**Mobile vacuum glass lifter, 1000 kg**

**Who and why**
- Rental firms supply glaziers on building sites and in workshops. One person must pick up, carry, turn and set heavy glass with a walk-behind battery machine.
- Hirers change weekly. Expect knocks, grit and little training.
- Volume: 100 a year.

**Handling**
- Rated load: 1000 kg in every position.
- Upright sheet: middle from 850 to 2000 mm above the floor.
- Flat sheet, held from above: 300 to 1500 mm above the floor.
- Full lift within 20 s.
- Powered tilt between upright and flat. Turning in the sheet's own plane by hand, without limit, locking every quarter turn.
- Powered sideways adjustment of at least 75 mm each way with the machine standing.
- An upright sheet stands at least 250 mm ahead of anything at floor level.

**Size and travel**
- Passes empty through an opening 1.4 m wide and 2.3 m high.
- At most 2.3 m long, parked with the holding face upright.
- At most 1350 kg empty.
- At least 4.5 km/h empty; at most 2.5 km/h with a sheet.
- Short 4% ramps at full load. Firm, dry floors.

**Safety**
- At the low-vacuum alarm, grip is at least twice the load, with friction 0.5 on glass.
- After any single vacuum fault, what remains still holds twice the load.
- Loss of power sounds an alarm, and the sheet stays held for 5 minutes.
- The emergency stop never releases the sheet.
- No travel while charging (EN 1175).

**Power and upkeep**
- One charge covers 20 sheets and an hour of travel.
- Recharges within 10 h from 230 V, through a standard IEC C13 lead.
- Depot staff change batteries and sealing parts with hand tools.

# The design

**Grip comes first**

The sheet weighs 9.81 kN. Upright, only friction holds it. The worst angle is about 27° short of upright, where part of the weight also pulls the sheet off the pads. With friction 0.5, holding it there takes suction of 2.24 times the weight, or 22.0 kN. After a single fault, what remains must pull twice that, so this case sizes the pads.

For the single fault I split the pads into two circuits in a chessboard pattern, so either set of four still pulls around the sheet's middle. Each circuit has its own pump, check valve, reservoir and hand valve. A 460 mm pad seals on a 454 mm lip. At the alarm level of -68 kPa it pulls 161,900 mm² × 0.068 = 11.0 kN. Four pull 44.0 kN, so one circuit gives a factor of 44.0 / (2.24 × 9.81) = 2.00 at the worst angle, 2.24 upright and 4.5 flat. The worst angle only just reaches two, with nothing left for the pad switches' tolerance. So they must be set deeper by that much before release, and a pull test on glass must confirm it. Eight 320 mm pads would hold 2.15 times the load upright with both circuits, but one circuit only 1.07 times, and 0.96 at the worst angle, where a full load could slip.

With the rows 860 mm apart and the carriage down, the edge of the frame would swing to 36 mm above the floor, lower than the leg tops at 82 mm. So the rows stand 720 mm apart, which keeps the edge 93 mm up. The frame is 1.87 m long.

**A load ahead of the wheels**

Legs reaching under the load would save ballast, but an upright sheet must stand 250 mm ahead of everything on the floor. So the legs end at 815 mm ahead of the mast and the pad plane stands at 1107 mm, 292 mm further on. The worst overhang comes halfway through the tilt. The pads' middle swings 372 mm about the tilt pin and reaches 1229 mm ahead of the mast, 499 mm past the load rollers. That is a tipping moment of 499 kg·m.

A longer tail can't replace ballast: moving the two 30 kg batteries back by 0.3 m, as far as the length limit allows, gains only 18 kg·m. Three 50 mm steel plates over the drive wheel weigh about 90 kg each. They lie 1.33 m behind the rollers and give back 360 kg·m; the chassis and batteries supply the rest. By estimate the whole empty machine gives back about 990 kg·m. The 490 to spare keep about 350 kg on the rear wheels, 1.4 m behind the rollers. Laden, the machine weighs 2210 kg, 10 more than the pair of rollers is rated for, but each roller then bears only about 930. At full side shift, about 1220 kg stands 100 mm off the middle of a 790 mm track. That adds 154 kg to one roller and brings it to 1084 kg, close to its rating of 1100, and a ramp with the load downhill adds more. So rollers with a higher rating are needed before release. Each leg is a solid 120 × 45 mm S355 bar. With a roller at its 1100 kg rating, the root sees 10.8 kN × 730 mm / 40,500 mm³ = 195 MPa, against a yield of 335 at this thickness.

**Lifting 1.5 m under a 2.3 m lintel**

A direct ram would need 1.5 m of stroke, and its rod would stand over 3 m high when raised, too high for most rooms. I put a ram of half the travel in the middle of the mast and run two leaf chains over its head, so the carriage moves twice as far. Load and moving parts come to about 1320 kg, or 13.0 kN. A 50 mm bore at 155 bar pushes 30.4 kN, which is 15.2 kN at the carriage. The pack's 5.9 l/min raises the carriage at 100 mm/s. Each chain wheel carries 13.0 kN on two 6205 bearings, 6.5 kN apiece against a static rating of 7.8 kN. That is acceptable at this speed. If the lift is blocked, though, a relief valve at 175 bar would let each bearing see 8.6 kN, above its rating. So the valve is set to 155 bar, which caps this at 7.6 kN. That leaves little to spare: at 159 bar they reach their rating. So each valve must be set on a gauge, and the depot should watch them.

The carriage rollers stand 390 mm apart. The overhang loads each with about 18.5 kN, or 24.5 kN at full side shift, against a rating of 45 kN. The mast channels are 100 × 50 mm with 15 mm walls and see about 150 MPa in bending. Contact pressure on the tracks is the harsher matter. I estimate 780 MPa, and 895 MPa at full shift, on plain structural steel, which starts to yield under a roller at about 1.7 × 355 = 600 MPa. So the tracks must be of a harder steel, and their wear has to be tested.

**Shift, tilt and turn**

The boom slides on two 50 mm bars, 330 mm apart. The load pushes one back and pulls the other forward with about 39 kN. Held only at its ends, a bar would bend by about 4 mm and tilt the bushes. So each bar has a third support at its middle, and each bush sits in a short sleeve that can rock in its boom plate. With friction 0.15, shifting takes 2 × 39 × 0.15 = 11.7 kN. The self-locking actuator gives 16 kN over 100 mm each way.

Tilting needs 9.81 kN × 0.372 m plus the frame, about 4.1 kN·m. The shift type of actuator on the same 124 mm crank would give 2.0. A 70/35 mm hydraulic cylinder pulls 45 kN at 155 bar and gives 5.5. At the ends of the tilt its arm drops to 92 mm flat and 82 mm upright, but there it still gives 4.1 and 3.7 kN·m against about 3. A holding valve on the boom keeps the angle if a supply hose fails, and burst valves at the cylinder's ports guard the two short hoses between them.

The pad frame turns on a hollow spindle with two 30212 taper bearings. Tubes wound round it would limit the turn, so both circuits pass through the spindle to a rotary union. A spring plunger drops into the centre plate each quarter turn, and a lever on the carriage draws it by cable.

**Driving**

Laden, the machine weighs 2210 kg. At 2% rolling resistance it needs 54 N·m at a 250 mm wheel, and the drive is rated at 60. A 4% ramp takes 163 N·m of its 180 peak. Two sprung castors steady the rear corners and leave the rest of the weight on the drive wheel for grip.

**Making a hundred a year**

That number doesn't pay for press tools. The structure is laser-cut plate and sawn section, welded; shafts, hubs and wheels are turned. The boom and carriage bores are made before welding and lined up on mandrels, so the boom's are 0.2 mm oversize and those for the slide bars 0.5 mm. The leg noses are investment-cast steel, since they wrap a roller window in a rounded tip. The two rear covers are formed ABS. The pad rubbers are moulded NBR on aluminium plates. For hire use, the skirt is 12 mm plate and the walls 10 mm.

The drive unit, ram, tilt cylinder, power pack, actuator, valves, pumps and tiller head are bought.

**Lines, assembly and service**

The tilt hoses roll over a pulley beside a chain wheel. Vacuum tubes and cables hang in loops behind the carriage. The vacuum supply bypasses the stop button, and a 9 V block sounds the buzzer if that supply fails.

The welded chassis gets its wheels and drive, then ballast, electrics and ram. The carriage, built with its boom, is lowered into the channels from above. The tilt head, cylinder and pad frame follow. The batteries slide out through a door in the right wall, and each pad comes off the frame with its bracket, on one cross bolt; two screws then free it from the bracket.

**Check against the brief**

The model doesn't yet have the switches that must keep a turned frame off the floor.

- Load: the lift and tilt drives meet 1000 kg throughout. Stability is to be tested, as is the load on one roller at full shift: by estimate 1084 kg, against a rating of 1100, before a ramp adds to it. Stronger rollers and harder mast tracks are still to be chosen, and the fatigue of the welds to be worked out.
- Heights: met with the long beams level, 770 to 2270 mm upright and 245 to 1745 mm flat. Missed with the long beams upright: the frame then reaches 935 mm below its middle, and about 1020 mm partway through a turn, so it strikes the floor if fully lowered, and sheets as low as 850 mm need the long beams level. Nothing prevents a strike. Before release, switches must stop lowering and tilting in time, and sound the horn if the frame is turned too low. Still to be worked out are their places, the marks by which they read height, tilt and turn, their leads across lift, shift and tilt, and their inputs on the controller.
- Lift time: met, 15 s.
- Tilt, turn and quarter-turn lock: met.
- Side shift: met, 100 mm each way.
- Clearance ahead: met, 292 mm.
- Opening: met, 1180 mm wide with the frame turned a quarter and raised clear of the floor, and 2080 mm high.
- Length: met, about 2.0 m.
- Mass: 1210 kg by estimate; to be weighed.
- Speed: met, 5.3 km/h empty and limited to 2 km/h laden.
- Ramp: the torque isn't shown yet. 163 of 180 N·m assumes 2% rolling resistance; above 2.6% a stronger drive is needed, so that must be measured. Grip with the load downhill is to be tested.
- Grip with both circuits: met, 4.5 upright, 4.0 at the worst angle and 9.0 flat.
- Grip after one fault: met by the sum upright, 2.24, and flat, 4.5. Not shown at the worst angle, where 2.00 holds only if the pad switches never trip late; their setting must change, and a pull test on glass must confirm it.
- Power-loss alarm: met by the circuit. Holding for 5 minutes: to be tested.
- Emergency stop and charging interlock: met by the circuit; EN 1175 conformity to be tested.
- Charge: to be tested. Twenty full lifts take 20 × 15 s × 130 A, or 11 of the 100 Ah. An hour of travel at the rated 750 W takes 31 more, before losses. Tilting and the vacuum pumps have to be added, and the total compared with what the batteries give at such currents.
- Recharge: about 7 h at 15 A, through a C14 inlet, plus losses and the slow end of the charge, which must be worked out from the charger's curve; to be tested.
- Depot work with hand tools: met for batteries and pads.
- Knocks, grit and little training: to be tried on site. The slide bars have no wipers in the model yet, and need them.

design.py (build123d, millimetres) builds the pieces and their assembly, and ends with product, the parts list, where each made piece names the folder of its shop programs. Its other words: bodies: what moves as one, the first standing still; joins: how the copies of a body hold; joints: a tree, each at 0 in the pose drawn; stops: copies that meet at the end of a range; loops: pins that close a linkage; couples: gears, screws, belts and cables; rolls: how it runs on the floor; springs: their two ends; cables: drawn only; order: each copy with the way it comes from, and how far; show: about six seconds of the product at work; along: threaded on before the wire is fixed; carries: the load of its use; yearly: how many are made in a year; spec: the ratings, loads, sizes and flows of such a product; drives: what moves each axis; tools: tool points with their payload. Part 1 of 6:

FILE: design.py
"""Mobile vacuum glass lifter, 1000 kg: a walkie straddle stacker with a side-shifting boom and a tilting, turning frame of eight pads."""

import functools
import math

from build123d import *


X, Y, Z = Vector(1, 0, 0), Vector(0, 1, 0), Vector(0, 0, 1)
SIDES = (-1, 1)
BASE = (Align.CENTER, Align.CENTER, Align.MIN)
CUT = Mode.SUBTRACT

# Screws: pitch, clearance hole, key across flats, cap head, hexagon (across flats, bolt head, nut), button head
PITCH = {3: 0.5, 4: 0.7, 5: 0.8, 6: 1, 8: 1.25, 10: 1.5, 12: 1.75, 16: 2}
CLEAR = {3: 3.4, 4: 4.5, 5: 5.5, 6: 6.6, 8: 9, 10: 11, 12: 13.5, 16: 17.5}
KEY = {3: 2.5, 4: 3, 5: 4, 6: 5, 8: 6, 10: 8, 12: 10, 16: 14}
CAP = {3: 5.5, 4: 7, 5: 8.5, 6: 10, 8: 13, 10: 16, 12: 18, 16: 24}
HEXAGON = {5: (8, 3.5, 4.7), 8: (13, 5.3, 6.8), 10: (16, 6.4, 8.4), 12: (18, 7.5, 10.8), 16: (24, 10, 14.8)}
BUTTON = {4: (7.6, 2.2), 5: (9.5, 2.75), 6: (10.5, 3.3), 8: (14, 4.4)}
G14, G14_PITCH = 13.157, 1.337  # ISO 228 G1/4 port
SENSOR_D, SENSOR_PITCH = 12, 1  # IEC 60947-5-2 M12x1 proximity switch
PANEL_HOLE = 22.3  # IEC 60947-5-1 hole for 22 mm switches
NEST, CUP_NEST = 0.012, 0.03  # interference: M7 round a ball bearing, N7 round a taper cup
BUSH_PRESS, SLIP, CLIP_PLAY = 0.06, 0.02, 0.8  # oversize of a wrapped bush, g6 under a rolling bearing, end play of a pin in a welded fork
WELD_PLAY = 0.3  # between a tube and the hole that it is welded into
BORE_PLAY = 0.2  # in holes that are bored before welding and held in line on a mandrel
EDGE = 0.5  # chamfer at the mouth of a bore
VENT = 5  # breather in a closed, welded hollow
CIRCLIPS = {20: (19, 1.3, 1.2, 4, 2.6), 25: (23.9, 1.3, 1.2, 4.4, 3), 30: (28.6, 1.6, 1.5, 5, 3.5), 40: (37.5, 1.85, 1.75, 6, 4.4), 65: (62, 2.65, 2.5, 7.8, 6.3)}  # DIN 471: groove, its width, ring, lug, back
BEARING_6204, BEARING_6205 = (20, 47, 14), (25, 52, 15)  # ISO 15: bore, outside, width
# ISO 355: bore, outside, width, cone, cup, roller, rollers, cup angle
TAPER_30208 = (40, 80, 19.75, 18, 16, 9.4, 17, 14)
TAPER_30212 = (60, 110, 23.75, 22, 19, 11.8, 19, 15)

# Mast and legs: the mast's front face is y = 0, the legs point to -y
UNDERSIDE = 37
MAST_X, MAST_FLANGE, MAST_DEPTH, MAST_WALL, MAST_TOP = 335, 50, 100, 15, 2080
MAST_INSIDE = MAST_X - MAST_FLANGE
TRACK_X = 305  # line of the rollers, the stop screws and the top switch
TOP_SWITCH_Z, TOP_SWITCH_WAY, LIFT_STOP_D = 2031, 24, 16  # the switch sees the upper roller over the last 6 mm of the lift
SENSOR_REACH = MAST_WALL  # from a proximity switch's face to its lock nut
SILL_H, SILL_WALL, SILL_CORNER, RAM_SPIGOT = 60, 8, 10, 20
SILL_TOP = UNDERSIDE + SILL_H
LEG_W, LEG_T, LEG_FRONT, LEG_TAIL = 120, 45, -640, 200
LEG_X, LEG_TOP = MAST_X + LEG_W / 2, UNDERSIDE + LEG_T
ROLLER_D, ROLLER_W, ROLLER_Y = 80, 90, -730
NOSE_WINDOW, NOSE_TIP, NOSE_BELLY, NOSE_CORNER, NOSE_PARTING = (95, 106), -86, -26, 28, 16
GUSSET_L, GUSSET_T, GUSSET_H, GUSSET_ANGLE, GUSSET_CAP_T = 115, 10, 170, 40, 5
GUSSET_Y = MAST_DEPTH - GUSSET_L * math.cos(math.radians(GUSSET_ANGLE))
MID_BAR_T, MID_BAR_H, MID_BAR_Z = 15, 80, 1075
SADDLE_T = 20
SADDLE_Z = MID_BAR_Z - SADDLE_T
GUARD_WIRE, GUARD_STAY, GUARD_T, GUARD_PITCH, GUARD_WIRES, GUARD_Z = 3, 4, 6.5, 15, 79, 895
GUARD_RAIL_D, GUARD_RAIL_Z = 8, GUARD_Z + 71 * GUARD_PITCH
GUARD_STAYS = (-275, -255, -200, -100, 0, 100, 200, 255, 275)
GUARD_Y, GUARD_SCREW_X = MAST_DEPTH + MID_BAR_T, 265
GUARD_LOW, GUARD_HIGH = GUARD_Z + 14.5 * GUARD_PITCH, GUARD_Z + 75.5 * GUARD_PITCH
TIE_D, TIE_H, TIE_WALL, TIE_CORNER, TIE_Z = 50, 80, 6, 10, 1990
TIE_Y = GUARD_Y + GUARD_T
EAR_T, EAR_HOLE = 10, (145, 2045)
HOSE_CLIPS_X, HOSE_CLIP_BORES, HOSE_CLIP_Z = (-135, 150, 230), (16, 11, 11), GUARD_Z + 74.5 * GUARD_PITCH

# Power compartment
BODY_X, WALL_T, WALL_TOP, SIDE_TOP = 416, 10, 810, 834
SIDE_SLOT_AT, SIDE_SLOT = (191, 788), (11, 34)
WALL_BACK = MAST_DEPTH + WALL_T
SKIRT_T, SKIRT_BEND, SKIRT_SEAM, SKIRT_TOP = 12, 25, 265, 320
CORNER_Y, TAIL_Y, TAPER = 460, 880, 30  # the tail narrows by TAPER degrees a side
INSIDE_X = BODY_X - SKIRT_T
BULKHEAD_Y, BULKHEAD_T = 400, 8
FLOOR_Z, FLOOR_T, FLOOR_END, DRIVE_ROOM = 155, 12, 545, 190
FLOOR_TOP = FLOOR_Z + FLOOR_T
DECK_T = 20
DECK_Z = SKIRT_TOP - DECK_T
HOSE_HOLE, HOSE_HOLE_D, WALL_ELBOW = (119, 136), 50, (-55, 470)
MOTOR_WAY, REAR_WAYS, BULKHEAD_WAY_D = (0, 540), ((-68, 630), (68, 630)), 60  # cable ways in the bulkhead
MOTOR_NOTCH, MOTOR_NOTCH_Y = 50, 445  # the drive's cables go down through the counterweight and the deck
SHEET, LID_TOP, LID_SKIRT = 2, 840, 32
LINES_Z = LID_TOP + 40  # the lid lifts 28 and slides out sideways under the lines that cross it
LID_Y, CONSOLE_Y = (102, 252), (255, 399)
LID_SCREWS_Y, CONSOLE_SCREWS_Y, LID_SCREW_Z = (135, 220), (290, 365), 820
STOP_AT, KEY_AT, METER_AT, METER_D = (-370, 315), (150, 325), (225, 325), 52
CONSOLE_WAYS, CONSOLE_WAY_D = ((-160, 300), (60, 350)), 40
SOCKET_AT, SOCKET_WINDOW, SOCKET_SCREWS = (197, 620), (93, 176), (115, 198)
INLET_AT, INLET_EARTH_AT = (0, -20), (0, -60)  # on the charger panel
HOOD_T, HOOD_LOW, HOOD_TOP, HOOD_BACK, HOOD_SLOPE, HOOD_EDGE, HOOD_DRAFT = 3.1, 499, 835, 575, 14, 30, 3
COVER_TOP, COVER_SLOPE, COVER_EDGE = HOOD_LOW - 1, 2.5, 8  # tail cover, under the tiller's pivot
COVER_SCREW_Z, COVER_SLOT = 285, 50  # the slot lets the cover slide off past the steering column
HOOD_GAP, COVER_GAP = 0.5, 3.5  # from the front rims to the bulkhead; the long tail cover needs room to scatter and grow
BRIDGE_X, BRIDGE_W, BRIDGE_T, BRIDGE_L, BRIDGE_FOOT, ROOF_SCREWS = 200, 80, 4, 120, 786, (40, 100)  # two bridges bear the hood's roof
BRIDGE_SCREWS = ((-25, 798), (25, 798))
WEIGHT_T, WEIGHTS, WEIGHT_BORE, WEIGHT_SCREWS = 50, 3, 180, ((-230, 500), (230, 500))  # counterweight for the rated load
BATTERY, BATTERY_POST, BATTERY_X, BATTERY_GAP, BATTERY_PLAY = (306, 173, 213), 12, -72, 18, 2  # BCI group 27: 306 x 173 x 225 over the posts
BATTERY_STOP, BATTERY_CLAMP, EARTH_AT = (12, 12), (260, 40, 15), (-310, 765)
DOOR_Y, DOOR_TOP, DOOR_LAP = (186, 372), 545, 12  # the batteries slide out, and the oil is filled, through the right wall
BATTERY_Y = sum(DOOR_Y) / 2
DOOR_SCREWS = [(y + s * DOOR_LAP, z) for y, s in zip(DOOR_Y, SIDES) for z in (FLOOR_TOP + 30, DOOR_TOP - 25)]
ISOLATOR_AT, ISOLATOR_SCREWS = (160, 735), 56  # battery isolator in the right wall
PANEL_T, PANEL_X, PANEL_Z, PANEL_SCREWS = 8, (-340, 230), (520, 790), ((-120, 765), (120, 765))  # electrics panel on the front wall
# on the electrics panel: middle (x, z), case (x, z, depth)
CHARGER, CONTROLLER = ((-210, 620), (190, 120, 60)), ((15, 620), (150, 120, 55))
CONTACTOR, FUSE = ((170, 620), (50, 70, 60)), ((0, 745), (130, 50, 35))
HORN = ((-215, 740), (70, 70, 30))  # a disc horn
FOOT_T, FOOT_L = 5, 11  # feet of the bought units
PACK_AT, PACK_SCREWS = (310, 590), 82  # power pack on the right wall
TANK, TANK_WALL, TANK_L, TANK_X, TANK_Z, TANK_OFF, TANK_PORTS = 100, 8, 220, 180, 725, 12, (-70, 0, 70)
TANK_CORNER, TANK_END_T, TANK_FOOT, TANK_FOOT_HOLE, TANK_FOOT_PITCH = 12, 5, 50, 36, 60
PUMP, PUMP_AT = (150, 80, 75), (215, 590)
BOX_AT, BOX = (-58, 267), (106, 118, 220)
BOARD, BOARD_T, BOARD_Z, BOARD_SCREWS, STANDOFF_H = (90, 196), 1.6, 116, (80, 186), 8
BOARD_PLUGS = {
    "pump 1": (-28, 86), "switch 1": (-14, 86), "supply": (0, 86), "switch 2": (14, 86), "pump 2": (28, 86), "valve 1": (-14, 30), "valve 2": (14, 30),
    "controller": (-22, -42), "shift supply": (-25, -80), "actuator": (18, -80),
}
CLINCH_HOLE = 5.4  # for a self-clinching nut M4
BOX_SCREWS_Z, BOX_FLOOR_SCREWS, BOX_WAY, BOX_WAY_D, BOX_TAB, BOX_SCREWS_Y = (40, 180), ((-35, 85), (35, 85)), (0, 60), 48, 24, 16

# Drive and steering
STEER_Y, STEER_RANGE = 675, 90
WHEEL_D, WHEEL_W, DRIVE_TOP, DRIVE_PLATE_T = 250, 80, 268, 14
CASTOR_AT, CASTOR_PLATE, CASTOR_HOLES, CASTOR_WHEEL = (265, 470), (135, 110, 6), (105, 80), (100, 40)
CASTOR_CROWN, CASTOR_PIVOT, CASTOR_TRAIL, CASTOR_SWING = -24, 35, 40, (-4, 7.5)  # the wheel drops 5 and rises 10
CASTOR_AXLE_Z = CASTOR_WHEEL[0] / 2 - FLOOR_Z
CASTOR_SPRINGS, CASTOR_SPRING = ((-10, -47), (-10, 47)), (16, 26, 66)  # bore, outside, fitted length
KINGPIN_BOLTS, KINGPIN_FLANGE, STEER_LOW, STEER_HIGH = 60, 14, 304, 390
HOUSING_D, HOUSING_BOLTS, HOUSING_FLANGE = 100, 65, 14
KEY_WAY_D = 17.5  # over each kingpin screw when the wheel stands straight, so that the drive unit comes off in the machine
STEER_STOP_R, STEER_STOP_D, STEER_SLOT = 100, 16, 20
COLUMN_D, COLUMN_WALL, COLUMN_Z, COLUMN_TOP, COLUMN_BOLTS, CROSS_HOLE = 40, 5, 410, 505, (425, 450), 8.2
YOKE_BASE_T, YOKE_T, YOKE_GAP = 10, 8, 57
# Tiller: heights from its pivot
TILLER_Z, TILLER_RANGE, TILLER_TUBE, TILLER_WALL, TILLER_CORNER, TILLER_TAIL, TILLER_L = 580, 80, 40, 3, 4, 55, 680
TILLER_BOSS_D, TILLER_BOSS_L, POST_D, POST_END, POST_THREAD, SPRING_POST_Z = 30, 56, 20, 40, 14, 470
STOP_POST = (TILLER_TUBE / 2 + POST_D / 2, -(TILLER_TUBE / 2 + POST_D / 2) * math.tan(math.radians(TILLER_RANGE / 2)))
TILLER_SWITCH_R, TILLER_SWITCH_ANGLE = 49, 51  # it sees the tail from 27 to 75 degrees, where the belly switch stands behind the cover; elsewhere the brake is on
TILLER_SWITCH_AT = (-TILLER_SWITCH_R * math.sin(math.radians(TILLER_SWITCH_ANGLE)), -TILLER_SWITCH_R * math.cos(math.radians(TILLER_SWITCH_ANGLE)))
GRIP_NECK, GRIP_BOLTS, GRIP_TOP, GRIP_X, GRIP_DEPTH = TILLER_L - 75, (TILLER_L - 40, TILLER_L - 15), TILLER_L + 105, 165, 64

# Lift
LIFT_DOWN, LIFT_UP = 710, 790  # lowered with its long beams level, the frame clears legs and floor at every tilt
RAM_SPARE = (5, 25)  # stroke left below and above the lift
ANCHOR_TAKE_UP, ANCHOR_L = 25, 90  # at each end of a chain
RAM_Y, RAM_D, RAM_BORE, RAM_ROD, RAM_TOP, RAM_PORT_Z = 46, 60, 50, 35, 1115, 132
WHEEL_Z, CHAIN_X, CHAIN_R, CHAIN_D = 1710, 55, 42, 14
RAM_HEAD, RAM_HEAD_BELOW, RAM_SOCKET = (60, 60, 92), 60, 35
CHAIN_WHEEL_W, SPACER_L, HOSES_X, HOSE_D, PULLEY_X = 34, 8, (91, 111), 10, (80.3, 121.7)
HOSE_CLAMP, HOSE_CLAMP_AXIS, HOSE_CLAMP_X = (36, 30, 30), 13.5, sum(HOSES_X) / 2  # DIN 3015-3 twin clamp, size 1
MAST_CLAMP_Z = 1100  # the tilt hoses are held each side of their pulley

# Carriage and boom: from the middle of the lower bar
BAR_Y, BAR_Z, BAR_D, BAR_PITCH = -85, 1217, 50, 330
CARRIAGE_X, CARRIAGE_SIDE_T, CARRIAGE_FRONT, CARRIAGE_BACK = 360, 20, -45, 75
CARRIAGE_LOW, CARRIAGE_TOP, CARRIAGE_PLATE_T = -59, 388, 10
BEAM_T, BEAM_H = 25, 80
LOWER_BEAM_Z, UPPER_BEAM_Z = CARRIAGE_LOW + CARRIAGE_PLATE_T, CARRIAGE_TOP - CARRIAGE_PLATE_T - BEAM_H
BAR_HOLE, SUPPORT_D, SUPPORT_FOOT, SUPPORT_T = BAR_D + 0.5, 80, 60, 15  # each bar lies in three holes, at its ends and its middle
BAR_DOG_D, BAR_DOG_L, BAR_SCREW_L = 7, 5, 20  # ISO 4028 M10 set screws, whose points stand in cross holes of the bars
ROLLER_PLATE_X, ROLLER_PLATE_T, MAST_ROLLER_D, MAST_ROLLERS_Z, STUB_D, STUB_SHIM = 255, 25, 69.5, (-375, 15), 40, 1  # inside the channels
MAST_ROLLER_Y = MAST_DEPTH / 2 - BAR_Y
LIFT_STOP_Z = BAR_Z + MAST_ROLLERS_Z[1] + MAST_ROLLER_D / 2 + LIFT_UP + LIFT_STOP_D / 2
ANCHOR_LUG, ANCHOR_LUG_Z = (40, 32, 20), -45
VALVES_AT, VALVE_H, VALVE_SCREWS, GAUGE_RISER, GAUGE_TURN = ((-202, -18), (-116, 42)), 50, ((-30, 20), (30, 20)), 48, -30
VALVE_AXIS, VALVE_FEED_X, VALVE_SENSE_X, VALVE_INLET_Z, VALVE_TRAVEL, CATCH_X, CATCH_TRAVEL = 36, -4, 13, 12, 10, -30, 3
SHIFT, ACTUATOR_Z, ACTUATOR_PIN_X, ACTUATOR_HOLE, CLEVIS_T, CLEVIS_GAP, CLEVIS_HOLE = 100, 223, 175, 52, 8, 26, 12.2
LEVER_DROP, LEVER_T, LEVER_L, LEVER_CRANK, LEVER_SWING = 45, 24, 140, 20, 35  # the latch's lever, on the right side of the carriage
SLEEVE_D, SLEEVE_COLLAR, SLEEVE_L, SLIDE_BUSH = 65, 72, 32, (50, 55, 30)  # four short sleeves, each free to rock in its boom plate
BOOM_X, BOOM_T, BOOM_EYE, BOOM_NOSE = 120, 15, 45, 42
BOOM_TIE, BOOM_TIE_CORNER, BOOM_TIES_AT = (120, 60, 5), 8, ((-135, 0), (-520, 16))
CHECK_VALVE_SCREWS = ((-238, 35), (-323, 35))
CYLINDER_AT, LUG_X, LUG_T, LUG_EYE, CYLINDER_PIN, CYLINDER_STROKE = (-104, 332), 18, 15, 32, 30, 180
CYLINDER_BEAM_Y, CYLINDER_BEAM = -72, (30, 80)  # between the boom plates, in front of the upper bar
PIVOT, PIVOT_PIN, PIVOT_BUSH, PIVOT_TUBE_D = (-772, -12), 40, (40, 44, 40), 70

# Tilt head and pad frame: from the middle of the plane of the pads' lips, z toward the machine, y toward the lower row
TILT = 44  # from the level pose
HEAD_PIVOT, CRANK_PIN = (275, 250), (165, 308)
HEAD_Z, HEAD_T, HEAD_X, HEAD_TOP, CHEEK_X = 185, 20, 108, -94, 83
HEAD_BACK = HEAD_Z + HEAD_T
FILTER_AT, FILTER_SCREWS = (-25, 222), 50
LATCH_R, LATCH_HOLE, LATCH_L, LATCH_T, LATCH_W = 140, 12.5, 70, 20, 60
ARM_W, ARM_H, ARM_WALL, ARM_CORNER, ARM_L, ARM_Z, ARM_CAP_T = 70, 50, 4, 6, 834, 45, 3
ARM_PITCH, BEAM_Y, ARM_HOLES, ARM_HOLE_D = 470, 130, (260, 310, 360), 13.5
ARMS_X = [k * ARM_PITCH for k in (-1.5, -0.5, 0.5, 1.5)]
PAD_Y, ARM_MID, ARM_BACK = ARM_HOLES[-1], ARM_Z + ARM_H / 2, ARM_Z + ARM_H
CENTRE_PLATE, CENTRE_T = (500, 316), 12
CENTRE_BACK = ARM_BACK + CENTRE_T
LATCH_SEAT = CENTRE_BACK + 35  # the pin goes 10 into the plate and draws back 2 clear of it
HUB_D, HUB_FRONT, HUB_BACK, HUB_FLANGE_D, HUB_FLANGE_T, HUB_BOLTS, HUB_SHOULDERS = 130, 62, 168, 180, 14, 77, (92, 132)
CONE_FRONT, CONE_BACK = HUB_SHOULDERS[0] - TAPER_30212[2], HUB_SHOULDERS[1] + TAPER_30212[2]
SPINDLE_COLLAR, SPINDLE_FLANGE_T, SPINDLE_BOLTS, SPINDLE_PILOT, SPINDLE_END, SHIELD_T = 75, 16, 50, 50, 50, 5
SPINDLE_WAY, UNION_D, UNION_PITCH, UNION_THREAD, UNION_PORTS = 22, 30, 1.5, 16, 5.5  # both vacuum tubes run through the spindle to a rotary union in its nose
ROTOR_D, ROTOR_Z, ROTOR_ARM, ROTOR_ARM_T, FEED_WAY, FEED_WAY_D = 46, (30, 45), 80, 2.5, (172, -60), 14
MANIFOLD_X, MANIFOLD_SCREWS = 195, 50
PAD_D, PAD_RUBBER_T, PAD_FACE, PAD_RIBS, PAD_PLATE_D, PAD_PLATE_T = 460, 12, 7, 9, 430, 12
PAD_BACK = PAD_RUBBER_T + PAD_PLATE_T
PAD_PORT, PAD_SCREWS, PORT_SEAL_T = 95, 50, 2
BRACKET_T, BRACKET_GAP, BRACKET_L, BRACKET_TIP, BRACKET_TOP = 4, 71, 160, 70, 102
TUBE_D, SENSE_D = 8, 6
TIES = (((-192, -200, 1390), (0, -1, -4)), ((-200, -360, 1220), (0, -5, -3)))  # round the four tubes to the head: place and way

# Catalogue units
EMERGENCY_STOP_D = 22  # threaded body in the hole
EMERGENCY_STOP_COLLAR = 29.5  # collar diameter
EMERGENCY_STOP_COLLAR_H = 11  # collar height
EMERGENCY_STOP_HEAD = 52  # mushroom head diameter
EMERGENCY_STOP_HEAD_H = 19  # head height
EMERGENCY_STOP_RISE = 42  # head's top above the panel, without a key
EMERGENCY_STOP_TRAVEL = 5  # travel to the latch
EMERGENCY_STOP_KEY_D = 0  # lock barrel in the head, 0 for twist release
EMERGENCY_STOP_PANEL = 2  # panel thickness that it is drawn for
EMERGENCY_STOP_MAX_PANEL = 5  # thickest panel
EMERGENCY_STOP_NUT = 29  # fixing ring diameter
EMERGENCY_STOP_NUT_H = 6  # fixing ring height
EMERGENCY_STOP_DEEP = 47  # depth behind the panel's front, without solder tabs
EMERGENCY_STOP_BLOCK_W = 10  # width of one contact block
EMERGENCY_STOP_BLOCK_L = 38  # length of the contact blocks
EMERGENCY_STOP_BLOCKS = 2  # contact blocks side by side
EMERGENCY_STOP_SCREW = 5.5  # head of a terminal screw, turned from behind (0: solder tabs)
EMERGENCY_STOP_TERM_W = 0  # solder tab's width (0: screw terminals)
EMERGENCY_STOP_TERM_T = 0  # solder tab's thickness
EMERGENCY_STOP_TERM_L = 0  # solder tab's length
KEY_SELECTOR_SWITCH_BEZEL = 30  # bezel diameter
KEY_SELECTOR_SWITCH_RIM = 9  # bezel height above the panel
KEY_SELECTOR_SWITCH_FACE = 19  # diameter of the turning part in the bezel
KEY_SELECTOR_SWITCH_TALL = 42  # highest point above the panel
KEY_SELECTOR_SWITCH_DRAWN = 45
KEY_SELECTOR_SWITCH_PANEL = 2  # panel thickness that the nut is drawn for
KEY_SELECTOR_SWITCH_BLOCKS = 1  # contact blocks, side by side
KEY_SELECTOR_SWITCH_DEPTH = 45  # depth behind the panel's front, without wires
PRESSURE_GAUGE_D = 79  # outside diameter of the case
PRESSURE_GAUGE_DEPTH = 30  # depth of the case
PRESSURE_GAUGE_TD = 20.96  # thread diameter
PRESSURE_GAUGE_PITCH = 1.814  # thread pitch
PRESSURE_GAUGE_TL = 20  # length of the stud with its tip
PRESSURE_GAUGE_TIP = 3  # length of the tip that centres the washer
PRESSURE_GAUGE_TIPD = 6  # diameter of the tip
PRESSURE_GAUGE_SW = 22  # across the spanner flats
PRESSURE_GAUGE_C = 52  # height of the dial's middle above the thread's shoulder
PRESSURE_GAUGE_A = 11.5  # from the thread's axis to the back of the case
PRESSURE_GAUGE_REST = 135  # pointer at zero, anticlockwise from the top
PUSH_IN_ELBOW_TUBE = 8  # tube outside diameter
PUSH_IN_ELBOW_D = 13.16  # thread diameter, major
PUSH_IN_ELBOW_PITCH = 1.337  # thread pitch
PUSH_IN_ELBOW_LT = 7  # thread length
PUSH_IN_ELBOW_HEX = 16  # width across flats
PUSH_IN_ELBOW_HEX_H = 5.5  # height of the hexagon
PUSH_IN_ELBOW_BODY = 15  # body diameter
PUSH_IN_ELBOW_AXIS_H = 15.5  # height of the tube's axis over the seat
PUSH_IN_ELBOW_REACH = 23.5  # from the thread's axis to the collar's end
PUSH_IN_ELBOW_COLLAR = 2.5  # height of the release collar over the body
PUSH_IN_ELBOW_INSERT = 18.5  # depth that the tube goes in, from the collar's end
PUSH_IN_ELBOW_ORIFICE = 5.6  # narrowest bore
BALL_VALVE_MINI_D = 13.157  # thread, major diameter
BALL_VALVE_MINI_BORE = 8  # bore
BALL_VALVE_MINI_L = 42  # length, end to end
BALL_VALVE_MINI_DEEP = 9  # depth of the female thread
BALL_VALVE_MINI_MALE = 9  # length of the male thread
BALL_VALVE_MINI_AF = 20  # both hexagons, across flats
BALL_VALVE_MINI_BALL = 11.2  # ball diameter
BALL_VALVE_MINI_STEM = 5  # stem diameter
BALL_VALVE_MINI_H = 27  # from the pipe's axis to the handle's top
BALL_VALVE_MINI_REACH = 24  # length of the T handle
GAS_SPRING_EYES_L = 504  # length extended, between the eyes' middles
GAS_SPRING_EYES_STROKE = 200  # stroke
GAS_SPRING_EYES_ROD = 10  # rod diameter
GAS_SPRING_EYES_TUBE = 22  # tube diameter
GAS_SPRING_EYES_BODY = 253  # tube length
GAS_SPRING_EYES_PIN = 8.1  # hole in the eye
GAS_SPRING_EYES_EYE = 16  # eye's outer diameter
GAS_SPRING_EYES_T = 10  # eye's thickness
GAS_SPRING_EYES_END = 24  # eye's middle to its shoulder
IEC_INLET_W = 31  # overall width
IEC_INLET_H = 24  # overall height
IEC_INLET_CORE = 31  # width of the flange without its screw lugs
IEC_INLET_T = 3  # flange thickness
IEC_INLET_CUT_W = 27.5  # cut-out width
IEC_INLET_CUT_H = 20  # cut-out height
IEC_INLET_CUT_R = 2  # largest corner radius of the cut-out
IEC_INLET_SCREWS = []  # screws from the middle, along x; none if it snaps in
IEC_INLET_SCREW = 3.4  # screw hole, countersunk for M3
IEC_INLET_CLIPS = [-1, 1]  # sides with a snap, -1 and 1; none if it is screwed
IEC_INLET_PANEL = 2  # panel thickness (snap-in: exact, screwed: the most)
IEC_INLET_INLET_Y = 0  # middle of the inlet above the middle of the cut-out
IEC_INLET_FUSE_Y = []  # middle of the fuse drawer; none without a fuse
IEC_INLET_BEHIND = 16  # depth of the body behind the panel's outside
IEC_INLET_TAB = 6.3  # tab width, 0.8 thick
IEC_INLET_TAB_L = 8  # tab length
INDEX_PLUNGER_D = 20  # body's thread
INDEX_PLUNGER_PITCH = 1.5  # thread pitch, fine
INDEX_PLUNGER_PIN = 12  # pin diameter, hardened, -0.02 to -0.05
INDEX_PLUNGER_TRAVEL = 12  # the pin stands out by, and draws back by
INDEX_PLUNGER_THREAD = 33  # thread length under the hexagon
INDEX_PLUNGER_AF = 22  # hexagon across flats
INDEX_PLUNGER_HEX = 10  # hexagon height
INDEX_PLUNGER_TOP = 54  # end of the ferrule for its cable
CABLE_TIE_BUNDLE = 21  # diameter of the bundle
CABLE_TIE_W = 4.8  # strap width
CABLE_TIE_T = 1.3  # strap thickness
CABLE_TIE_HEAD = (8, 7.9, 5.6)  # along the strap, across it, and outward
SHOULDER_SCREW_D = 8  # shoulder diameter, h8
SHOULDER_SCREW_L = 12  # shoulder length, +0.25 / 0
SHOULDER_SCREW_M = 6  # thread, major diameter
SHOULDER_SCREW_PITCH = 1  # thread pitch
SHOULDER_SCREW_B = 11  # thread length below the shoulder, neck included
SHOULDER_SCREW_NECK = 4.58  # neck diameter between thread and shoulder
SHOULDER_SCREW_NECKW = 2.6  # neck length, without thread
SHOULDER_SCREW_RELIEF = 2  # grinding relief under the head, where the shoulder doesn't guide
SHOULDER_SCREW_HEAD = 13  # head diameter
SHOULDER_SCREW_K = 5.5  # head height
SHOULDER_SCREW_HEX = 4  # hexagon socket, across flats
SHOULDER_SCREW_SOCKET = 3.3  # socket depth
HYDRAULIC_CYLINDER_BORE = 70  # bore
HYDRAULIC_CYLINDER_ROD = 35  # rod diameter
HYDRAULIC_CYLINDER_CLOSED = 651  # from pin to pin, closed, with the long rod
HYDRAULIC_CYLINDER_FRONT = 379  # from the rear pin to the end of the gland
HYDRAULIC_CYLINDER_TUBE = 80  # tube's outside diameter
HYDRAULIC_CYLINDER_PIN = 30  # pin diameter
HYDRAULIC_CYLINDER_EYE = 60  # eye's or fork's outside diameter
HYDRAULIC_CYLINDER_EYE_W = 35  # width of the eye or fork, along the pin
HYDRAULIC_CYLINDER_SLOT = 0  # gap in the fork (0 = an eye)
HYDRAULIC_CYLINDER_NECK = 34  # from a pin to the shoulder behind it
HYDRAULIC_CYLINDER_BASE = 28  # thickness of the base
HYDRAULIC_CYLINDER_PISTON = 50  # length of the piston
HYDRAULIC_CYLINDER_GLAND = 87  # length of the gland that guides the rod
HYDRAULIC_CYLINDER_PORT = 16.7  # port thread's outside diameter


def seat(at, axis, across=None):
    """A place whose z axis points along axis."""
    return Location(Plane(origin=Vector(at), x_dir=across, z_dir=Vector(axis)))


def upright(x):
    """The place of a plate that was sketched in y and z, with its underside at x."""
    return Location(Plane.YZ.offset(x))


def facing(y):
    """The place of a plate that was sketched in x and z, with its back at y."""
    return Location(Plane.XZ.offset(-y))


def pair(x, thickness):
    """Two upright plates whose inner faces lie at -x and x."""
    return [upright(-x - thickness), upright(x)]


def ring_of(radius, count, start=0):
    return [(radius * math.cos(math.radians(start + 360 * k / count)), radius * math.sin(math.radians(start + 360 * k / count))) for k in range(count)]


def rod(d, start, end, mode=Mode.ADD):
    """A round feature of the part being built, from one point to another."""
    way = Vector(end) - Vector(start)
    with Locations(seat(start, way)):
        Cylinder(d / 2, way.length, align=BASE, mode=mode)


def block(low, high, mode=Mode.ADD):
    """A square feature of the part being built, between two corners."""
    with Locations((Vector(low) + Vector(high)) / 2):
        Box(*(abs(b - a) for a, b in zip(low, high)), mode=mode)


def hexagon(across_flats, low, high, mode=Mode.ADD):
    with BuildSketch(Plane.XY.offset(low)) as section:
        RegularPolygon(across_flats / 2, 6, major_radius=False)
    extrude(section.sketch, high - low, mode=mode)


def holes(d, places):
    """Round holes in the sketch being drawn."""
    with Locations(*places):
        Circle(d / 2, mode=CUT)


def bored(d, places, depth, through=True):
    """Bored holes from z = 0 upward, with their mouths chamfered."""
    for at in map(Vector, places):
        rod(d, at, at + Z * depth, CUT)
        with Locations(seat(at, Z), *[seat(at + Z * depth, -Z)] * through):
            Cone(d / 2 + EDGE, d / 2, EDGE, align=BASE, mode=CUT)


def tapped(d, start, way, depth):
    """A blind thread, with the tapping drill's run-out and point below it."""
    core, bottom = d - PITCH[d], Vector(start) + way * (depth + 3 * PITCH[d])
    rod(d, start, Vector(start) + way * depth, CUT)
    rod(core, start, bottom, CUT)
    with Locations(seat(bottom, way)):
        Cone(core / 2, 0, 0.3 * core, align=BASE, mode=CUT)


def outline(*corners):
    """A face inside corners (x, y) or (x, y, radius)."""
    ends = []
    for before, corner, after in zip(corners[-1:] + corners[:-1], corners, corners[1:] + corners[:1]):
        at = Vector(corner[:2])
        back, on = (Vector(before[:2]) - at).normalized(), (Vector(after[:2]) - at).normalized()
        reach = corner[2] / math.tan(math.radians(back.get_angle(on)) / 2) if len(corner) > 2 else 0
        ends.append((at + back * reach, -back, at + on * reach))
    arcs = [Edge.make_tangent_arc(a, way, b) for a, way, b in ends if a != b]
    lines = [Edge.make_line(a[2], b[0]) for a, b in zip(ends, ends[1:] + ends[:1])]
    face = Face(Wire(arcs + lines))
    return face if face.normal_at().Z > 0 else -face


def belt(*discs):
    """The face that a belt encloses round discs (x, y, radius), taken anticlockwise; a negative radius lies outside it."""
    runs = []
    for (x0, y0, r0), (x1, y1, r1) in zip(discs, discs[1:] + discs[:1]):
        turn = math.atan2(y1 - y0, x1 - x0) - math.acos((r0 - r1) / math.hypot(x1 - x0, y1 - y0))
        out = Vector(math.cos(turn), math.sin(turn))
        runs.append((Vector(x0, y0) + out * r0, Vector(x1, y1) + out * r1))
    arcs = [Edge.make_tangent_arc(b, b - a, c) for (a, b), (c, _) in zip(runs, runs[1:] + runs[:1]) if b != c]
    face = Face(Wire(arcs + [Edge.make_line(a, b) for a, b in runs]))
    return face if face.normal_at().Z > 0 else -face


def flange(start, end, out, rise, thickness, leg):
    """A square fold of the sheet being built, inside radius one thickness. start to end: where the outer face ends, heading out; leg: the outside length along rise."""
    outer = 2 * thickness
    with BuildSketch(Plane(Vector(start), out, out.cross(rise))) as section:
        with Locations((0, outer)):
            Circle(outer)
            Circle(thickness, mode=CUT)
        Rectangle(outer, outer, align=(Align.MIN, Align.MIN), mode=Mode.INTERSECT)
        with Locations((thickness, outer)):
            Rectangle(thickness, leg - outer, align=(Align.MIN, Align.MIN))
    way = Vector(end) - Vector(start)
    extrude(section.sketch, way.length, way.normalized())


def steps(start, *lengths, edge=EDGE, inside=False):
    """The (diameter, z) corners of a shaft or bore that begins at z = start and has a diameter d up to each (d, z), with its outside corners chamfered and a lead-in to each seat."""
    way, corners = -1 if inside else 1, []
    for k, (d, end) in enumerate(lengths):
        proud = [not 0 <= j < len(lengths) or way * (d - lengths[j][0]) > 2 * edge for j in (k - 1, k + 1)]
        corners += [(d - 2 * way * edge, start), (d, start + edge)] if proud[0] else [(d, start + (edge if abs(d - lengths[k - 1][0]) < 0.1 else 0))]
        corners += [(d, end - edge), (d - 2 * way * edge, end)] if proud[1] else [(d, end)]
        start = end
    return corners


def bush_seats(length, bore, bush):
    """The bore of a tube that takes a bush in each end."""
    mouth = [(bush[1] + 2 * EDGE, -length / 2), (bush[1], EDGE - length / 2), (bush[1], bush[2] + 2 - length / 2), (bore, bush[2] + 2 - length / 2)]
    return mouth + [(d, -z) for d, z in mouth[::-1]]


def revolved(outside, bore=None, grooves=()):
    """The turned body of the part being built. grooves: (bottom diameter, from z, to z)."""
    bore = bore or [(0, outside[0][1]), (0, outside[-1][1])]
    with BuildSketch(Plane.XZ) as section:
        add(outline(*[(d / 2, z) for d, z in outside + bore[::-1]]))
        for d, low, high in grooves:
            with Locations((d / 2, low)):
                Rectangle(max(outside)[0], high - low, align=(Align.MIN, Align.MIN), mode=CUT)
    revolve(section.sketch, Axis.Z)


def clip_groove(d, z, way=1):
    """The DIN 471 groove for a ring that bears at z and lies toward way."""
    return (CIRCLIPS[d][0], *sorted((z, z + way * CIRCLIPS[d][1])))


def box_section(plane, w, h, wall, corner):
    with BuildSketch(plane) as section:
        RectangleRounded(w, h, corner)
        RectangleRounded(w - 2 * wall, h - 2 * wall, corner - wall, mode=CUT)
    return section.sketch


def plan(inset, front, draft=0, back=TAIL_Y):
    """The outline of the tail from y = front to y = back, inset from the skirt's outside; draft flares its sides toward the front."""
    side, corner = BODY_X - inset, CORNER_Y - inset * math.tan(math.radians(TAPER / 2))
    tail, radius = side - (back - inset - corner) * math.tan(math.radians(TAPER)), SKIRT_BEND + SKIRT_T - inset
    right = [(side + (corner - front) * math.tan(math.radians(draft)), front), (side, corner, radius), (tail, back - inset, radius)]
    return outline(*right, *[(-x, *rest) for x, *rest in right[::-1]])


def roof(top, slope):
    """A plane that falls from the bulkhead toward the tail."""
    return Plane((0, BULKHEAD_Y, top), X, (0, math.sin(math.radians(slope)), math.cos(math.radians(slope))))


def motor_notch():
    """The way of the drive's cables, open to the bulkhead, in the sketch being drawn."""
    with Locations((0, BULKHEAD_Y)):
        SlotCenterToCenter(2 * (MOTOR_NOTCH_Y - BULKHEAD_Y), MOTOR_NOTCH, rotation=90, mode=CUT)


def cover_screws(out):
    """Where the tail cover's screws pass a surface that lies out from the skirt: (point, outward direction)."""
    slant = math.radians(TAPER)
    places = [(Vector(s * (BODY_X - 90 * math.sin(slant)), CORNER_Y + 90 * math.cos(slant), COVER_SCREW_Z), Vector(s * math.cos(slant), math.sin(slant), 0)) for s in SIDES]
    places += [(Vector(s * 100, TAIL_Y, COVER_SCREW_Z), Y) for s in SIDES]
    return [(at + way * out, way) for at, way in places]


def roof_screws(out, places=(-BRIDGE_X, BRIDGE_X)):
    """The same for the screws in the hood's roof, out from the bridges."""
    return [(HOOD_ROOF.from_local_coords((x, along, out - HOOD_T)), HOOD_ROOF.z_dir) for x in places for along in ROOF_SCREWS]


def feet(unit):
    """The two screws of a unit on the electrics panel, as (x, z)."""
    (x, z), case = unit
    return [(x + s * (case[0] / 2 + FOOT_L), z) for s in SIDES]


HOOD_ROOF, COVER_ROOF = roof(HOOD_TOP, HOOD_SLOPE), roof(COVER_TOP, COVER_SLOPE)
BRIDGE_SPOTS = [(s * BRIDGE_X + x, z) for s in SIDES for x, z in BRIDGE_SCREWS]
HOOD_VENTS = [(x, z) for x in range(-90, 91, 30) for z in (600, 630)]
TANK_SCREWS = [(s * TANK_X + e * (TANK_L / 2 + TANK_FOOT_HOLE), TANK_Z + k * TANK_FOOT_PITCH / 2) for s in SIDES for e in SIDES for k in SIDES]
PUMP_SCREWS = [point for s in SIDES for point in feet(((s * PUMP_AT[0], PUMP_AT[1]), PUMP))]
UNIT_SCREWS = [point for unit in (CHARGER, CONTROLLER, CONTACTOR, FUSE, HORN) for point in feet(unit)]
CASTOR_BOLTS = [(s * CASTOR_AT[0] + i * CASTOR_HOLES[1] / 2, CASTOR_AT[1] + k * CASTOR_HOLES[0] / 2) for s in SIDES for i in SIDES for k in SIDES]
PANEL_CORNERS = [(SOCKET_AT[0] + i * SOCKET_SCREWS[0] / 2, SOCKET_AT[1] + k * SOCKET_SCREWS[1] / 2) for i in SIDES for k in SIDES]
BOARD_HOLES = [(i * BOARD_SCREWS[0] / 2, k * BOARD_SCREWS[1] / 2) for i in SIDES for k in (-1, 0, 1)]
ISOLATOR_HOLES = [(ISOLATOR_AT[0], ISOLATOR_AT[1] + s * ISOLATOR_SCREWS / 2) for s in SIDES]

# Turned profiles, as (diameter, z); the 6g crests of the kingpin's and the spindle's threads lie under their g6 seats, so the cones slide over them
ROLLER_AXLE = steps(-LEG_W / 2, (BEARING_6204[0] - SLIP, LEG_W / 2), edge=1)
KINGPIN = steps(DRIVE_TOP - 4, (39.9, DRIVE_TOP), (2 * KINGPIN_BOLTS + 20, DRIVE_TOP + KINGPIN_FLANGE), (50, STEER_LOW), (TAPER_30208[0] - SLIP, STEER_HIGH - 2), (TAPER_30208[0], STEER_HIGH + 14), (29.8, COLUMN_Z + 55), edge=1)
HOUSING = steps(STEER_LOW - 10, (HOUSING_D, SKIRT_TOP), (160, SKIRT_TOP + HOUSING_FLANGE), (HOUSING_D, STEER_HIGH + 2), edge=1)
HOUSING_BORE = steps(STEER_LOW - 10, (TAPER_30208[1] - CUP_NEST, STEER_LOW + TAPER_30208[2]), (72, STEER_HIGH - TAPER_30208[2]), (TAPER_30208[1] - CUP_NEST, STEER_HIGH + 2), inside=True)
TILLER_BUSH = (20, 23, 20)
TILLER_BOSS = steps(-TILLER_BOSS_L / 2, (TILLER_BOSS_D, TILLER_BOSS_L / 2))
YOKE_X = YOKE_GAP / 2 + YOKE_T
TILLER_PIN, TILLER_PIN_GROOVES = steps(-YOKE_X - 4, (25, -YOKE_X), (19.95, YOKE_X + 5)), [clip_groove(20, YOKE_X + CLIP_PLAY)]
STOP_POST_PROFILE, SPRING_POST_PROFILE = steps(-POST_END, (POST_D, POST_END)), steps(-TILLER_TUBE / 2 - 5, (POST_D, POST_END))
WHEEL_SHAFT = steps(-CHAIN_X - CHAIN_WHEEL_W / 2 - 5, (BEARING_6205[0] - SLIP, PULLEY_X[1] + 5), edge=1)
WHEEL_SHAFT_GROOVES = [clip_groove(25, -CHAIN_X - CHAIN_WHEEL_W / 2, -1), clip_groove(25, PULLEY_X[1] + 0.3)]
CHAIN_WHEEL, CHAIN_WHEEL_GROOVES = steps(-CHAIN_WHEEL_W / 2, (100, CHAIN_WHEEL_W / 2), edge=1), [(2 * CHAIN_R - CHAIN_D, -11, 11)]
CHAIN_WHEEL_BORE = steps(-CHAIN_WHEEL_W / 2, (BEARING_6205[1] - NEST, BEARING_6205[2] - CHAIN_WHEEL_W / 2), (46, CHAIN_WHEEL_W / 2 - BEARING_6205[2]), (BEARING_6205[1] - NEST, CHAIN_WHEEL_W / 2), inside=True)
HOSE_PULLEY, HOSE_PULLEY_BORE = steps(PULLEY_X[0], (96, PULLEY_X[1])), steps(PULLEY_X[0], (25.3, PULLEY_X[1]), inside=True)
HOSE_PULLEY_GROOVES = [(2 * CHAIN_R - HOSE_D, x - 6.5, x + 6.5) for x in HOSES_X]
SLIDE_BAR = steps(-CARRIAGE_X - CARRIAGE_SIDE_T, (BAR_D - 0.05, CARRIAGE_X + CARRIAGE_SIDE_T), edge=0.4)
SLEEVE = steps(-SLEEVE_L / 2, (SLEEVE_COLLAR, -BOOM_T / 2), (SLEEVE_D, SLEEVE_L / 2))
SLEEVE_BORE, SLEEVE_GROOVES = steps(-SLEEVE_L / 2, (SLIDE_BUSH[1], SLEEVE_L / 2), inside=True), [clip_groove(SLEEVE_D, BOOM_T / 2 + 0.3)]
PIVOT_TUBE_L, PIVOT_TUBE_WALL = 2 * BOOM_X - 1, 14
PIVOT_TUBE_BORE = bush_seats(PIVOT_TUBE_L, PIVOT_TUBE_D - 2 * PIVOT_TUBE_WALL, PIVOT_BUSH)
BOOM_OUTSIDE, LUG_OUTSIDE = BOOM_X + BOOM_T, LUG_X + LUG_T
TILT_PIN, TILT_PIN_GROOVES = steps(-BOOM_OUTSIDE - 6, (50, -BOOM_OUTSIDE), (PIVOT_PIN - 0.1, BOOM_OUTSIDE + 7), edge=1), [clip_groove(40, BOOM_OUTSIDE + CLIP_PLAY)]
EYE_PIN, EYE_PIN_GROOVES = steps(-LUG_OUTSIDE - 5, (40, -LUG_OUTSIDE), (CYLINDER_PIN - 0.05, LUG_OUTSIDE + 6), edge=1), [clip_groove(30, LUG_OUTSIDE + CLIP_PLAY)]
SPINDLE = steps(SPINDLE_END, (TAPER_30212[0], CONE_FRONT), (TAPER_30212[0] - SLIP, CONE_BACK), (SPINDLE_COLLAR, HEAD_Z - SPINDLE_FLANGE_T), (HUB_D, HEAD_Z), (SPINDLE_PILOT - 0.1, HEAD_Z + 6), edge=1)
SPINDLE_BORE = steps(SPINDLE_END, (UNION_D - UNION_PITCH, SPINDLE_END + UNION_THREAD + 12), (SPINDLE_WAY, HEAD_Z + 6), edge=1, inside=True)
HUB = steps(HUB_FRONT, (HUB_D, CENTRE_BACK), (HUB_FLANGE_D, CENTRE_BACK + HUB_FLANGE_T), (HUB_D, HUB_BACK), edge=1)
HUB_BORE = steps(HUB_FRONT, (TAPER_30212[1] - CUP_NEST, HUB_SHOULDERS[0]), (100, HUB_SHOULDERS[1]), (TAPER_30212[1] - CUP_NEST, HUB_BACK), inside=True)
PAD_PROFILE = [(0, PAD_FACE), (PAD_D - 36, PAD_FACE), (PAD_D - 6, 0), (PAD_D, 0), (PAD_D, 2), (PAD_D - 22, 9), (PAD_D - 26, PAD_RUBBER_T), (0, PAD_RUBBER_T)]


# ---- Chassis and mast


def mast_channel(side):
    track = MAST_X - TRACK_X
    with BuildPart() as channel:
        block((-MAST_DEPTH / 2, 0, 0), (MAST_DEPTH / 2, MAST_FLANGE, MAST_TOP - UNDERSIDE))
        block((MAST_WALL - MAST_DEPTH / 2, MAST_WALL, 0), (MAST_DEPTH / 2 - MAST_WALL, MAST_FLANGE, MAST_TOP), CUT)
        for d, way in ((LIFT_STOP_D + 0.25, -side), (LIFT_STOP_D, side)):  # the stop passes the front flange and screws into the rear one
            rod(d, (0, track, LIFT_STOP_Z - UNDERSIDE), (way * MAST_DEPTH, track, LIFT_STOP_Z - UNDERSIDE), CUT)
        if side > 0:
            rod(SENSOR_D, (0, track, TOP_SWITCH_Z - UNDERSIDE), (MAST_DEPTH, track, TOP_SWITCH_Z - UNDERSIDE), CUT)
    return channel.part


def make_left_mast():
    return mast_channel(-1)


def make_right_mast():
    return mast_channel(1)


def make_sill():
    with BuildPart() as sill:
        extrude(box_section(Plane.YZ, MAST_DEPTH, SILL_H, SILL_WALL, SILL_CORNER), MAST_INSIDE, both=True)
        rod(RAM_SPIGOT + 0.5, (0, RAM_Y - MAST_DEPTH / 2, 0), (0, RAM_Y - MAST_DEPTH / 2, SILL_H), CUT)  # for the ram's spigot
    return sill.part


def make_leg():
    with BuildPart() as leg:
        Box(LEG_W, LEG_TAIL - LEG_FRONT, LEG_T)
    return leg.part


def nose_casting():
    root, low, top = LEG_FRONT - ROLLER_Y, UNDERSIDE - ROLLER_D / 2, LEG_TOP - ROLLER_D / 2
    with BuildPart() as nose:
        with BuildSketch(Plane.YZ):
            add(outline((root, low), (root, top), (NOSE_TIP + 24, top, 20), (NOSE_TIP, NOSE_PARTING + 10, 10), (NOSE_TIP, NOSE_PARTING - 10, 10), (-25, NOSE_BELLY, 40), (20, NOSE_BELLY, 40), (62, low, 40)))
        extrude(amount=LEG_W / 2, both=True)
        with BuildSketch():
            add(outline((-LEG_W / 2, root), (-LEG_W / 2, NOSE_TIP + 1, NOSE_CORNER), (LEG_W / 2, NOSE_TIP + 1, NOSE_CORNER), (LEG_W / 2, root)))
            RectangleRounded(*NOSE_WINDOW, 5, mode=CUT)
        extrude(amount=ROLLER_D, both=True, mode=Mode.INTERSECT)
    return nose.part


def make_leg_nose():
    with BuildPart() as nose:
        add(nose_casting())
        rod(BEARING_6204[0], (-LEG_W, 0, 0), (LEG_W, 0, 0), CUT)
        rod(6, ((LEG_W + NOSE_WINDOW[0]) / 4, 0, 0), ((LEG_W + NOSE_WINDOW[0]) / 4, 0, NOSE_BELLY - 1), CUT)  # set screw
    return nose.part


def make_roller_axle():
    with BuildPart() as axle:
        revolved(ROLLER_AXLE)
    return axle.part


def make_gusset():
    first, last = (GUSSET_T / 2 * math.tan(math.radians(angle)) for angle in (90 - GUSSET_ANGLE, GUSSET_ANGLE))
    with BuildPart() as gusset:
        with BuildSketch():
            add(outline((-first, -GUSSET_T / 2), (GUSSET_L + last, -GUSSET_T / 2), (GUSSET_L - last, GUSSET_T / 2), (first, GUSSET_T / 2)))
        extrude(amount=GUSSET_H / 2, both=True)
    return gusset.part


def make_gusset_cap():
    with BuildPart() as cap:
        with BuildSketch():
            add(outline((0, -95), (2, -95), (80, -2), (80, 0), (12, 0), (0, -12)))
        extrude(amount=GUSSET_CAP_T / 2, both=True)
    return cap.part


def make_mid_bar():
    with BuildPart() as bar:
        block((-MAST_X, 0, 0), (MAST_X, MID_BAR_T, MID_BAR_H))
        for x, z in [(s * GUARD_SCREW_X, GUARD_LOW) for s in SIDES] + [(HOSE_CLAMP_X, MAST_CLAMP_Z)]:
            rod(6, (x, 0, z - MID_BAR_Z), (x, MID_BAR_T, z - MID_BAR_Z), CUT)
    return bar.part


def make_ram_saddle():
    back, wing = GUARD_Y - RAM_Y, CHAIN_X + 22
    with BuildPart() as saddle:  # steadies the ram and anchors the chains
        with BuildSketch():
            add(outline((-wing, back), (-wing, 22, 8), (wing, 22, 8), (wing, back)))
            Circle(RAM_D / 2 + 11)
            holes(RAM_D + 0.6, [(0, 0)])
            holes(CLEAR[12], [(s * CHAIN_X, CHAIN_R) for s in SIDES])
        extrude(amount=SADDLE_T)
        rod(8, (0, 0, SADDLE_T / 2), (0, -RAM_D, SADDLE_T / 2), CUT)
    return saddle.part

def make_top_tie():
    with BuildPart() as tie:
        extrude(box_section(Plane.YZ, TIE_D, TIE_H, TIE_WALL, TIE_CORNER), MAST_X, both=True)
        for x, z in [(s * GUARD_SCREW_X, GUARD_HIGH) for s in SIDES] + [(x, HOSE_CLIP_Z) for x in HOSE_CLIPS_X]:
            rod(6, (x, 0, z - TIE_Z - TIE_H / 2), (x, -TIE_D, z - TIE_Z - TIE_H / 2), CUT)
        rod(TOP_SWITCH_WAY, *[(TRACK_X, s * TIE_D, TOP_SWITCH_Z - TIE_Z - TIE_H / 2) for s in SIDES], CUT)  # the top switch and its plug pass through
    return tie.part


def make_mast_ear():
    back = TIE_Y + TIE_D + 5
    with BuildPart() as ear:
        with BuildSketch():
            add(outline((8, -35, 12), (92, -35, 12), (112, -5, 6), (back, -5, 4), (back, TIE_H + 5, 4), (TIE_Y - 5, TIE_H + 5, 4), (108, 68, 6), (8, 68, 6)))
            holes(16, [(EAR_HOLE[0], EAR_HOLE[1] - TIE_Z)])
        extrude(amount=EAR_T)
    return ear.part


def make_front_wall():
    with BuildPart() as wall:
        with BuildSketch():
            right = [(MAST_X, UNDERSIDE), (MAST_X, LEG_TOP), (BODY_X, LEG_TOP), (BODY_X, WALL_TOP, 4)]
            add(outline(*right, *[(-x, *rest) for x, *rest in right[::-1]]))
            holes(HOSE_HOLE_D, [HOSE_HOLE])
            holes(20.5, [WALL_ELBOW])
            holes(8, PANEL_SCREWS)
        extrude(amount=WALL_T)
    return wall.part


def make_skirt():
    with BuildPart() as skirt:
        with BuildSketch(Plane.XY.offset(UNDERSIDE)):
            add(plan(0, WALL_BACK))
            add(plan(SKIRT_T, 0), mode=CUT)
        extrude(amount=SKIRT_TOP - UNDERSIDE)
        for s, low in zip(SIDES, (SKIRT_SEAM, FLOOR_TOP)):
            block((0, 0, low), (s * BODY_X, BULKHEAD_Y, SKIRT_TOP), CUT)
        block((-BODY_X, 0, 0), (BODY_X, LEG_TAIL, LEG_TOP), CUT)
        for at, way in cover_screws(0):
            rod(6, at + way, at - way * (SKIRT_T + 1), CUT)
    return skirt.part


def side_wall(low):
    with BuildSketch() as wall:
        add(outline((WALL_BACK, low), (BULKHEAD_Y, low), (BULKHEAD_Y, SIDE_TOP), (WALL_BACK, SIDE_TOP)))
        holes(6, [(y, LID_SCREW_Z) for y in LID_SCREWS_Y + CONSOLE_SCREWS_Y])
        with Locations(SIDE_SLOT_AT):
            SlotOverall(SIDE_SLOT[1], SIDE_SLOT[0], rotation=90, mode=CUT)
    return wall.sketch


def make_left_wall():
    with BuildPart() as wall:
        with BuildSketch():
            add(side_wall(SKIRT_SEAM))
            with Locations(SOCKET_AT):
                RectangleRounded(*SOCKET_WINDOW, 5, mode=CUT)
            holes(5, PANEL_CORNERS)
        extrude(amount=WALL_T)
    return wall.part


def make_right_wall():
    with BuildPart() as wall:
        with BuildSketch():
            add(side_wall(FLOOR_TOP))
            add(outline((DOOR_Y[0], 0), (DOOR_Y[1], 0), (DOOR_Y[1], DOOR_TOP, 10), (DOOR_Y[0], DOOR_TOP, 10)), mode=CUT)
            holes(6, DOOR_SCREWS)
            holes(CLEAR[10], [(PACK_AT[0] + s * PACK_SCREWS / 2, PACK_AT[1]) for s in SIDES])
            holes(PANEL_HOLE, [ISOLATOR_AT])
            holes(CLEAR[5], ISOLATOR_HOLES)
        extrude(amount=WALL_T)
    return wall.part


def make_service_door():
    front, back, low, top = DOOR_Y[0] - 2 * DOOR_LAP, DOOR_Y[1] + 2 * DOOR_LAP, FLOOR_TOP + 1, DOOR_TOP + DOOR_LAP
    with BuildPart() as door:
        with BuildSketch():
            add(outline((front, low, 5), (back, low, 5), (back, top, 5), (front, top, 5)))
            holes(CLEAR[6], DOOR_SCREWS)
        extrude(amount=SHEET)
    return door.part


def make_floor():
    with BuildPart() as floor:
        with BuildSketch():
            add(plan(SKIRT_T, WALL_BACK))
            with Locations((0, FLOOR_END)):
                Rectangle(2 * BODY_X, TAIL_Y, align=(Align.CENTER, Align.MIN), mode=CUT)
            holes(2 * DRIVE_ROOM, [(0, STEER_Y)])
            with Locations((HOSE_HOLE[0], WALL_BACK)):
                RectangleRounded(90, 120, 10, mode=CUT)
            holes(10, [*CASTOR_BOLTS, (BATTERY_X, BATTERY_Y)])
        extrude(amount=FLOOR_T)
    return floor.part


def make_bulkhead():
    with BuildPart() as bulkhead:
        with BuildSketch():
            add(outline((-INSIDE_X, FLOOR_TOP), (INSIDE_X, FLOOR_TOP), (INSIDE_X, WALL_TOP), (-INSIDE_X, WALL_TOP)))
            holes(BULKHEAD_WAY_D, [MOTOR_WAY, *REAR_WAYS])
            holes(6, [*TANK_SCREWS, *BRIDGE_SPOTS])
            holes(5, PUMP_SCREWS)
        extrude(amount=BULKHEAD_T)
    return bulkhead.part


def make_deck():
    sweep = STEER_RANGE - math.degrees((STEER_SLOT - STEER_STOP_D) / 2 / STEER_STOP_R)
    with BuildPart() as deck:
        with BuildSketch():
            add(plan(SKIRT_T, BULKHEAD_Y))
            holes(HOUSING_D + 0.6, [(0, STEER_Y)])
            with Locations((0, STEER_Y)), PolarLocations(KINGPIN_BOLTS - 10, 4):
                SlotCenterToCenter(20, KEY_WAY_D + 2.5, mode=CUT)
            motor_notch()
            SlotArc(CenterArc((0, STEER_Y), STEER_STOP_R, 90 - sweep, 2 * sweep), STEER_SLOT, mode=CUT)  # its ends stop the steering
            holes(10, [(x, STEER_Y + y) for x, y in ring_of(HOUSING_BOLTS, 4, 45)])
            holes(16, WEIGHT_SCREWS)
        extrude(amount=DECK_T)
    return deck.part


@functools.cache
def make_counterweight():
    with BuildPart() as weight:
        with BuildSketch():
            add(plan(SKIRT_T + 10, BULKHEAD_Y + 10))
            holes(WEIGHT_BORE, [(0, STEER_Y)])
            motor_notch()
            holes(CLEAR[16], WEIGHT_SCREWS)
        extrude(amount=WEIGHT_T)
    return weight.part


def make_battery_stop():
    (web, thickness), end, side = BATTERY_STOP, BATTERY[0] + BATTERY_GAP / 2 + BATTERY_PLAY, BATTERY[1] / 2 + BATTERY_PLAY
    with BuildPart() as stop:  # a U-shaped rail, open toward the door
        with BuildSketch():
            add(outline((-end - web, -side - web, 5), (end, -side - web), (end, side + web), (-end - web, side + web, 5)))
            add(outline((-end, -side, 3), (end - 15, -side), (end, -side - 5), (end, side + 5), (end - 15, side), (-end, side, 3)), mode=CUT)
        extrude(amount=thickness)
    return stop.part


def make_battery_clamp():
    with BuildPart() as clamp:
        Box(*BATTERY_CLAMP, align=BASE)
        Hole(CLEAR[10] / 2)
    return clamp.part


# ---- Covers and panels


def top_cover(span, screws, front, back):
    """A tray whose top lies at z = 0; front and back are the depths of those folds."""
    x, near, far = BODY_X - 2 * SHEET, span[0] + 2 * SHEET, span[1] - 2 * SHEET
    with BuildPart() as cover:
        block((-x, near, -SHEET), (x, far, 0))
        flange((1 - INSIDE_X, near, 0), (INSIDE_X - 1, near, 0), -Y, -Z, SHEET, front)
        flange((1 - INSIDE_X, far, 0), (INSIDE_X - 1, far, 0), Y, -Z, SHEET, back)
        for s in SIDES:
            flange((s * x, max(near, WALL_BACK + 1), 0), (s * x, far, 0), X * s, -Z, SHEET, LID_SKIRT)
        for y in screws:
            rod(CLEAR[6], (-BODY_X, y, LID_SCREW_Z - LID_TOP), (BODY_X, y, LID_SCREW_Z - LID_TOP), CUT)
    return cover.part


def make_battery_lid():
    return top_cover(LID_Y, LID_SCREWS_Y, LID_TOP - WALL_TOP, 16)
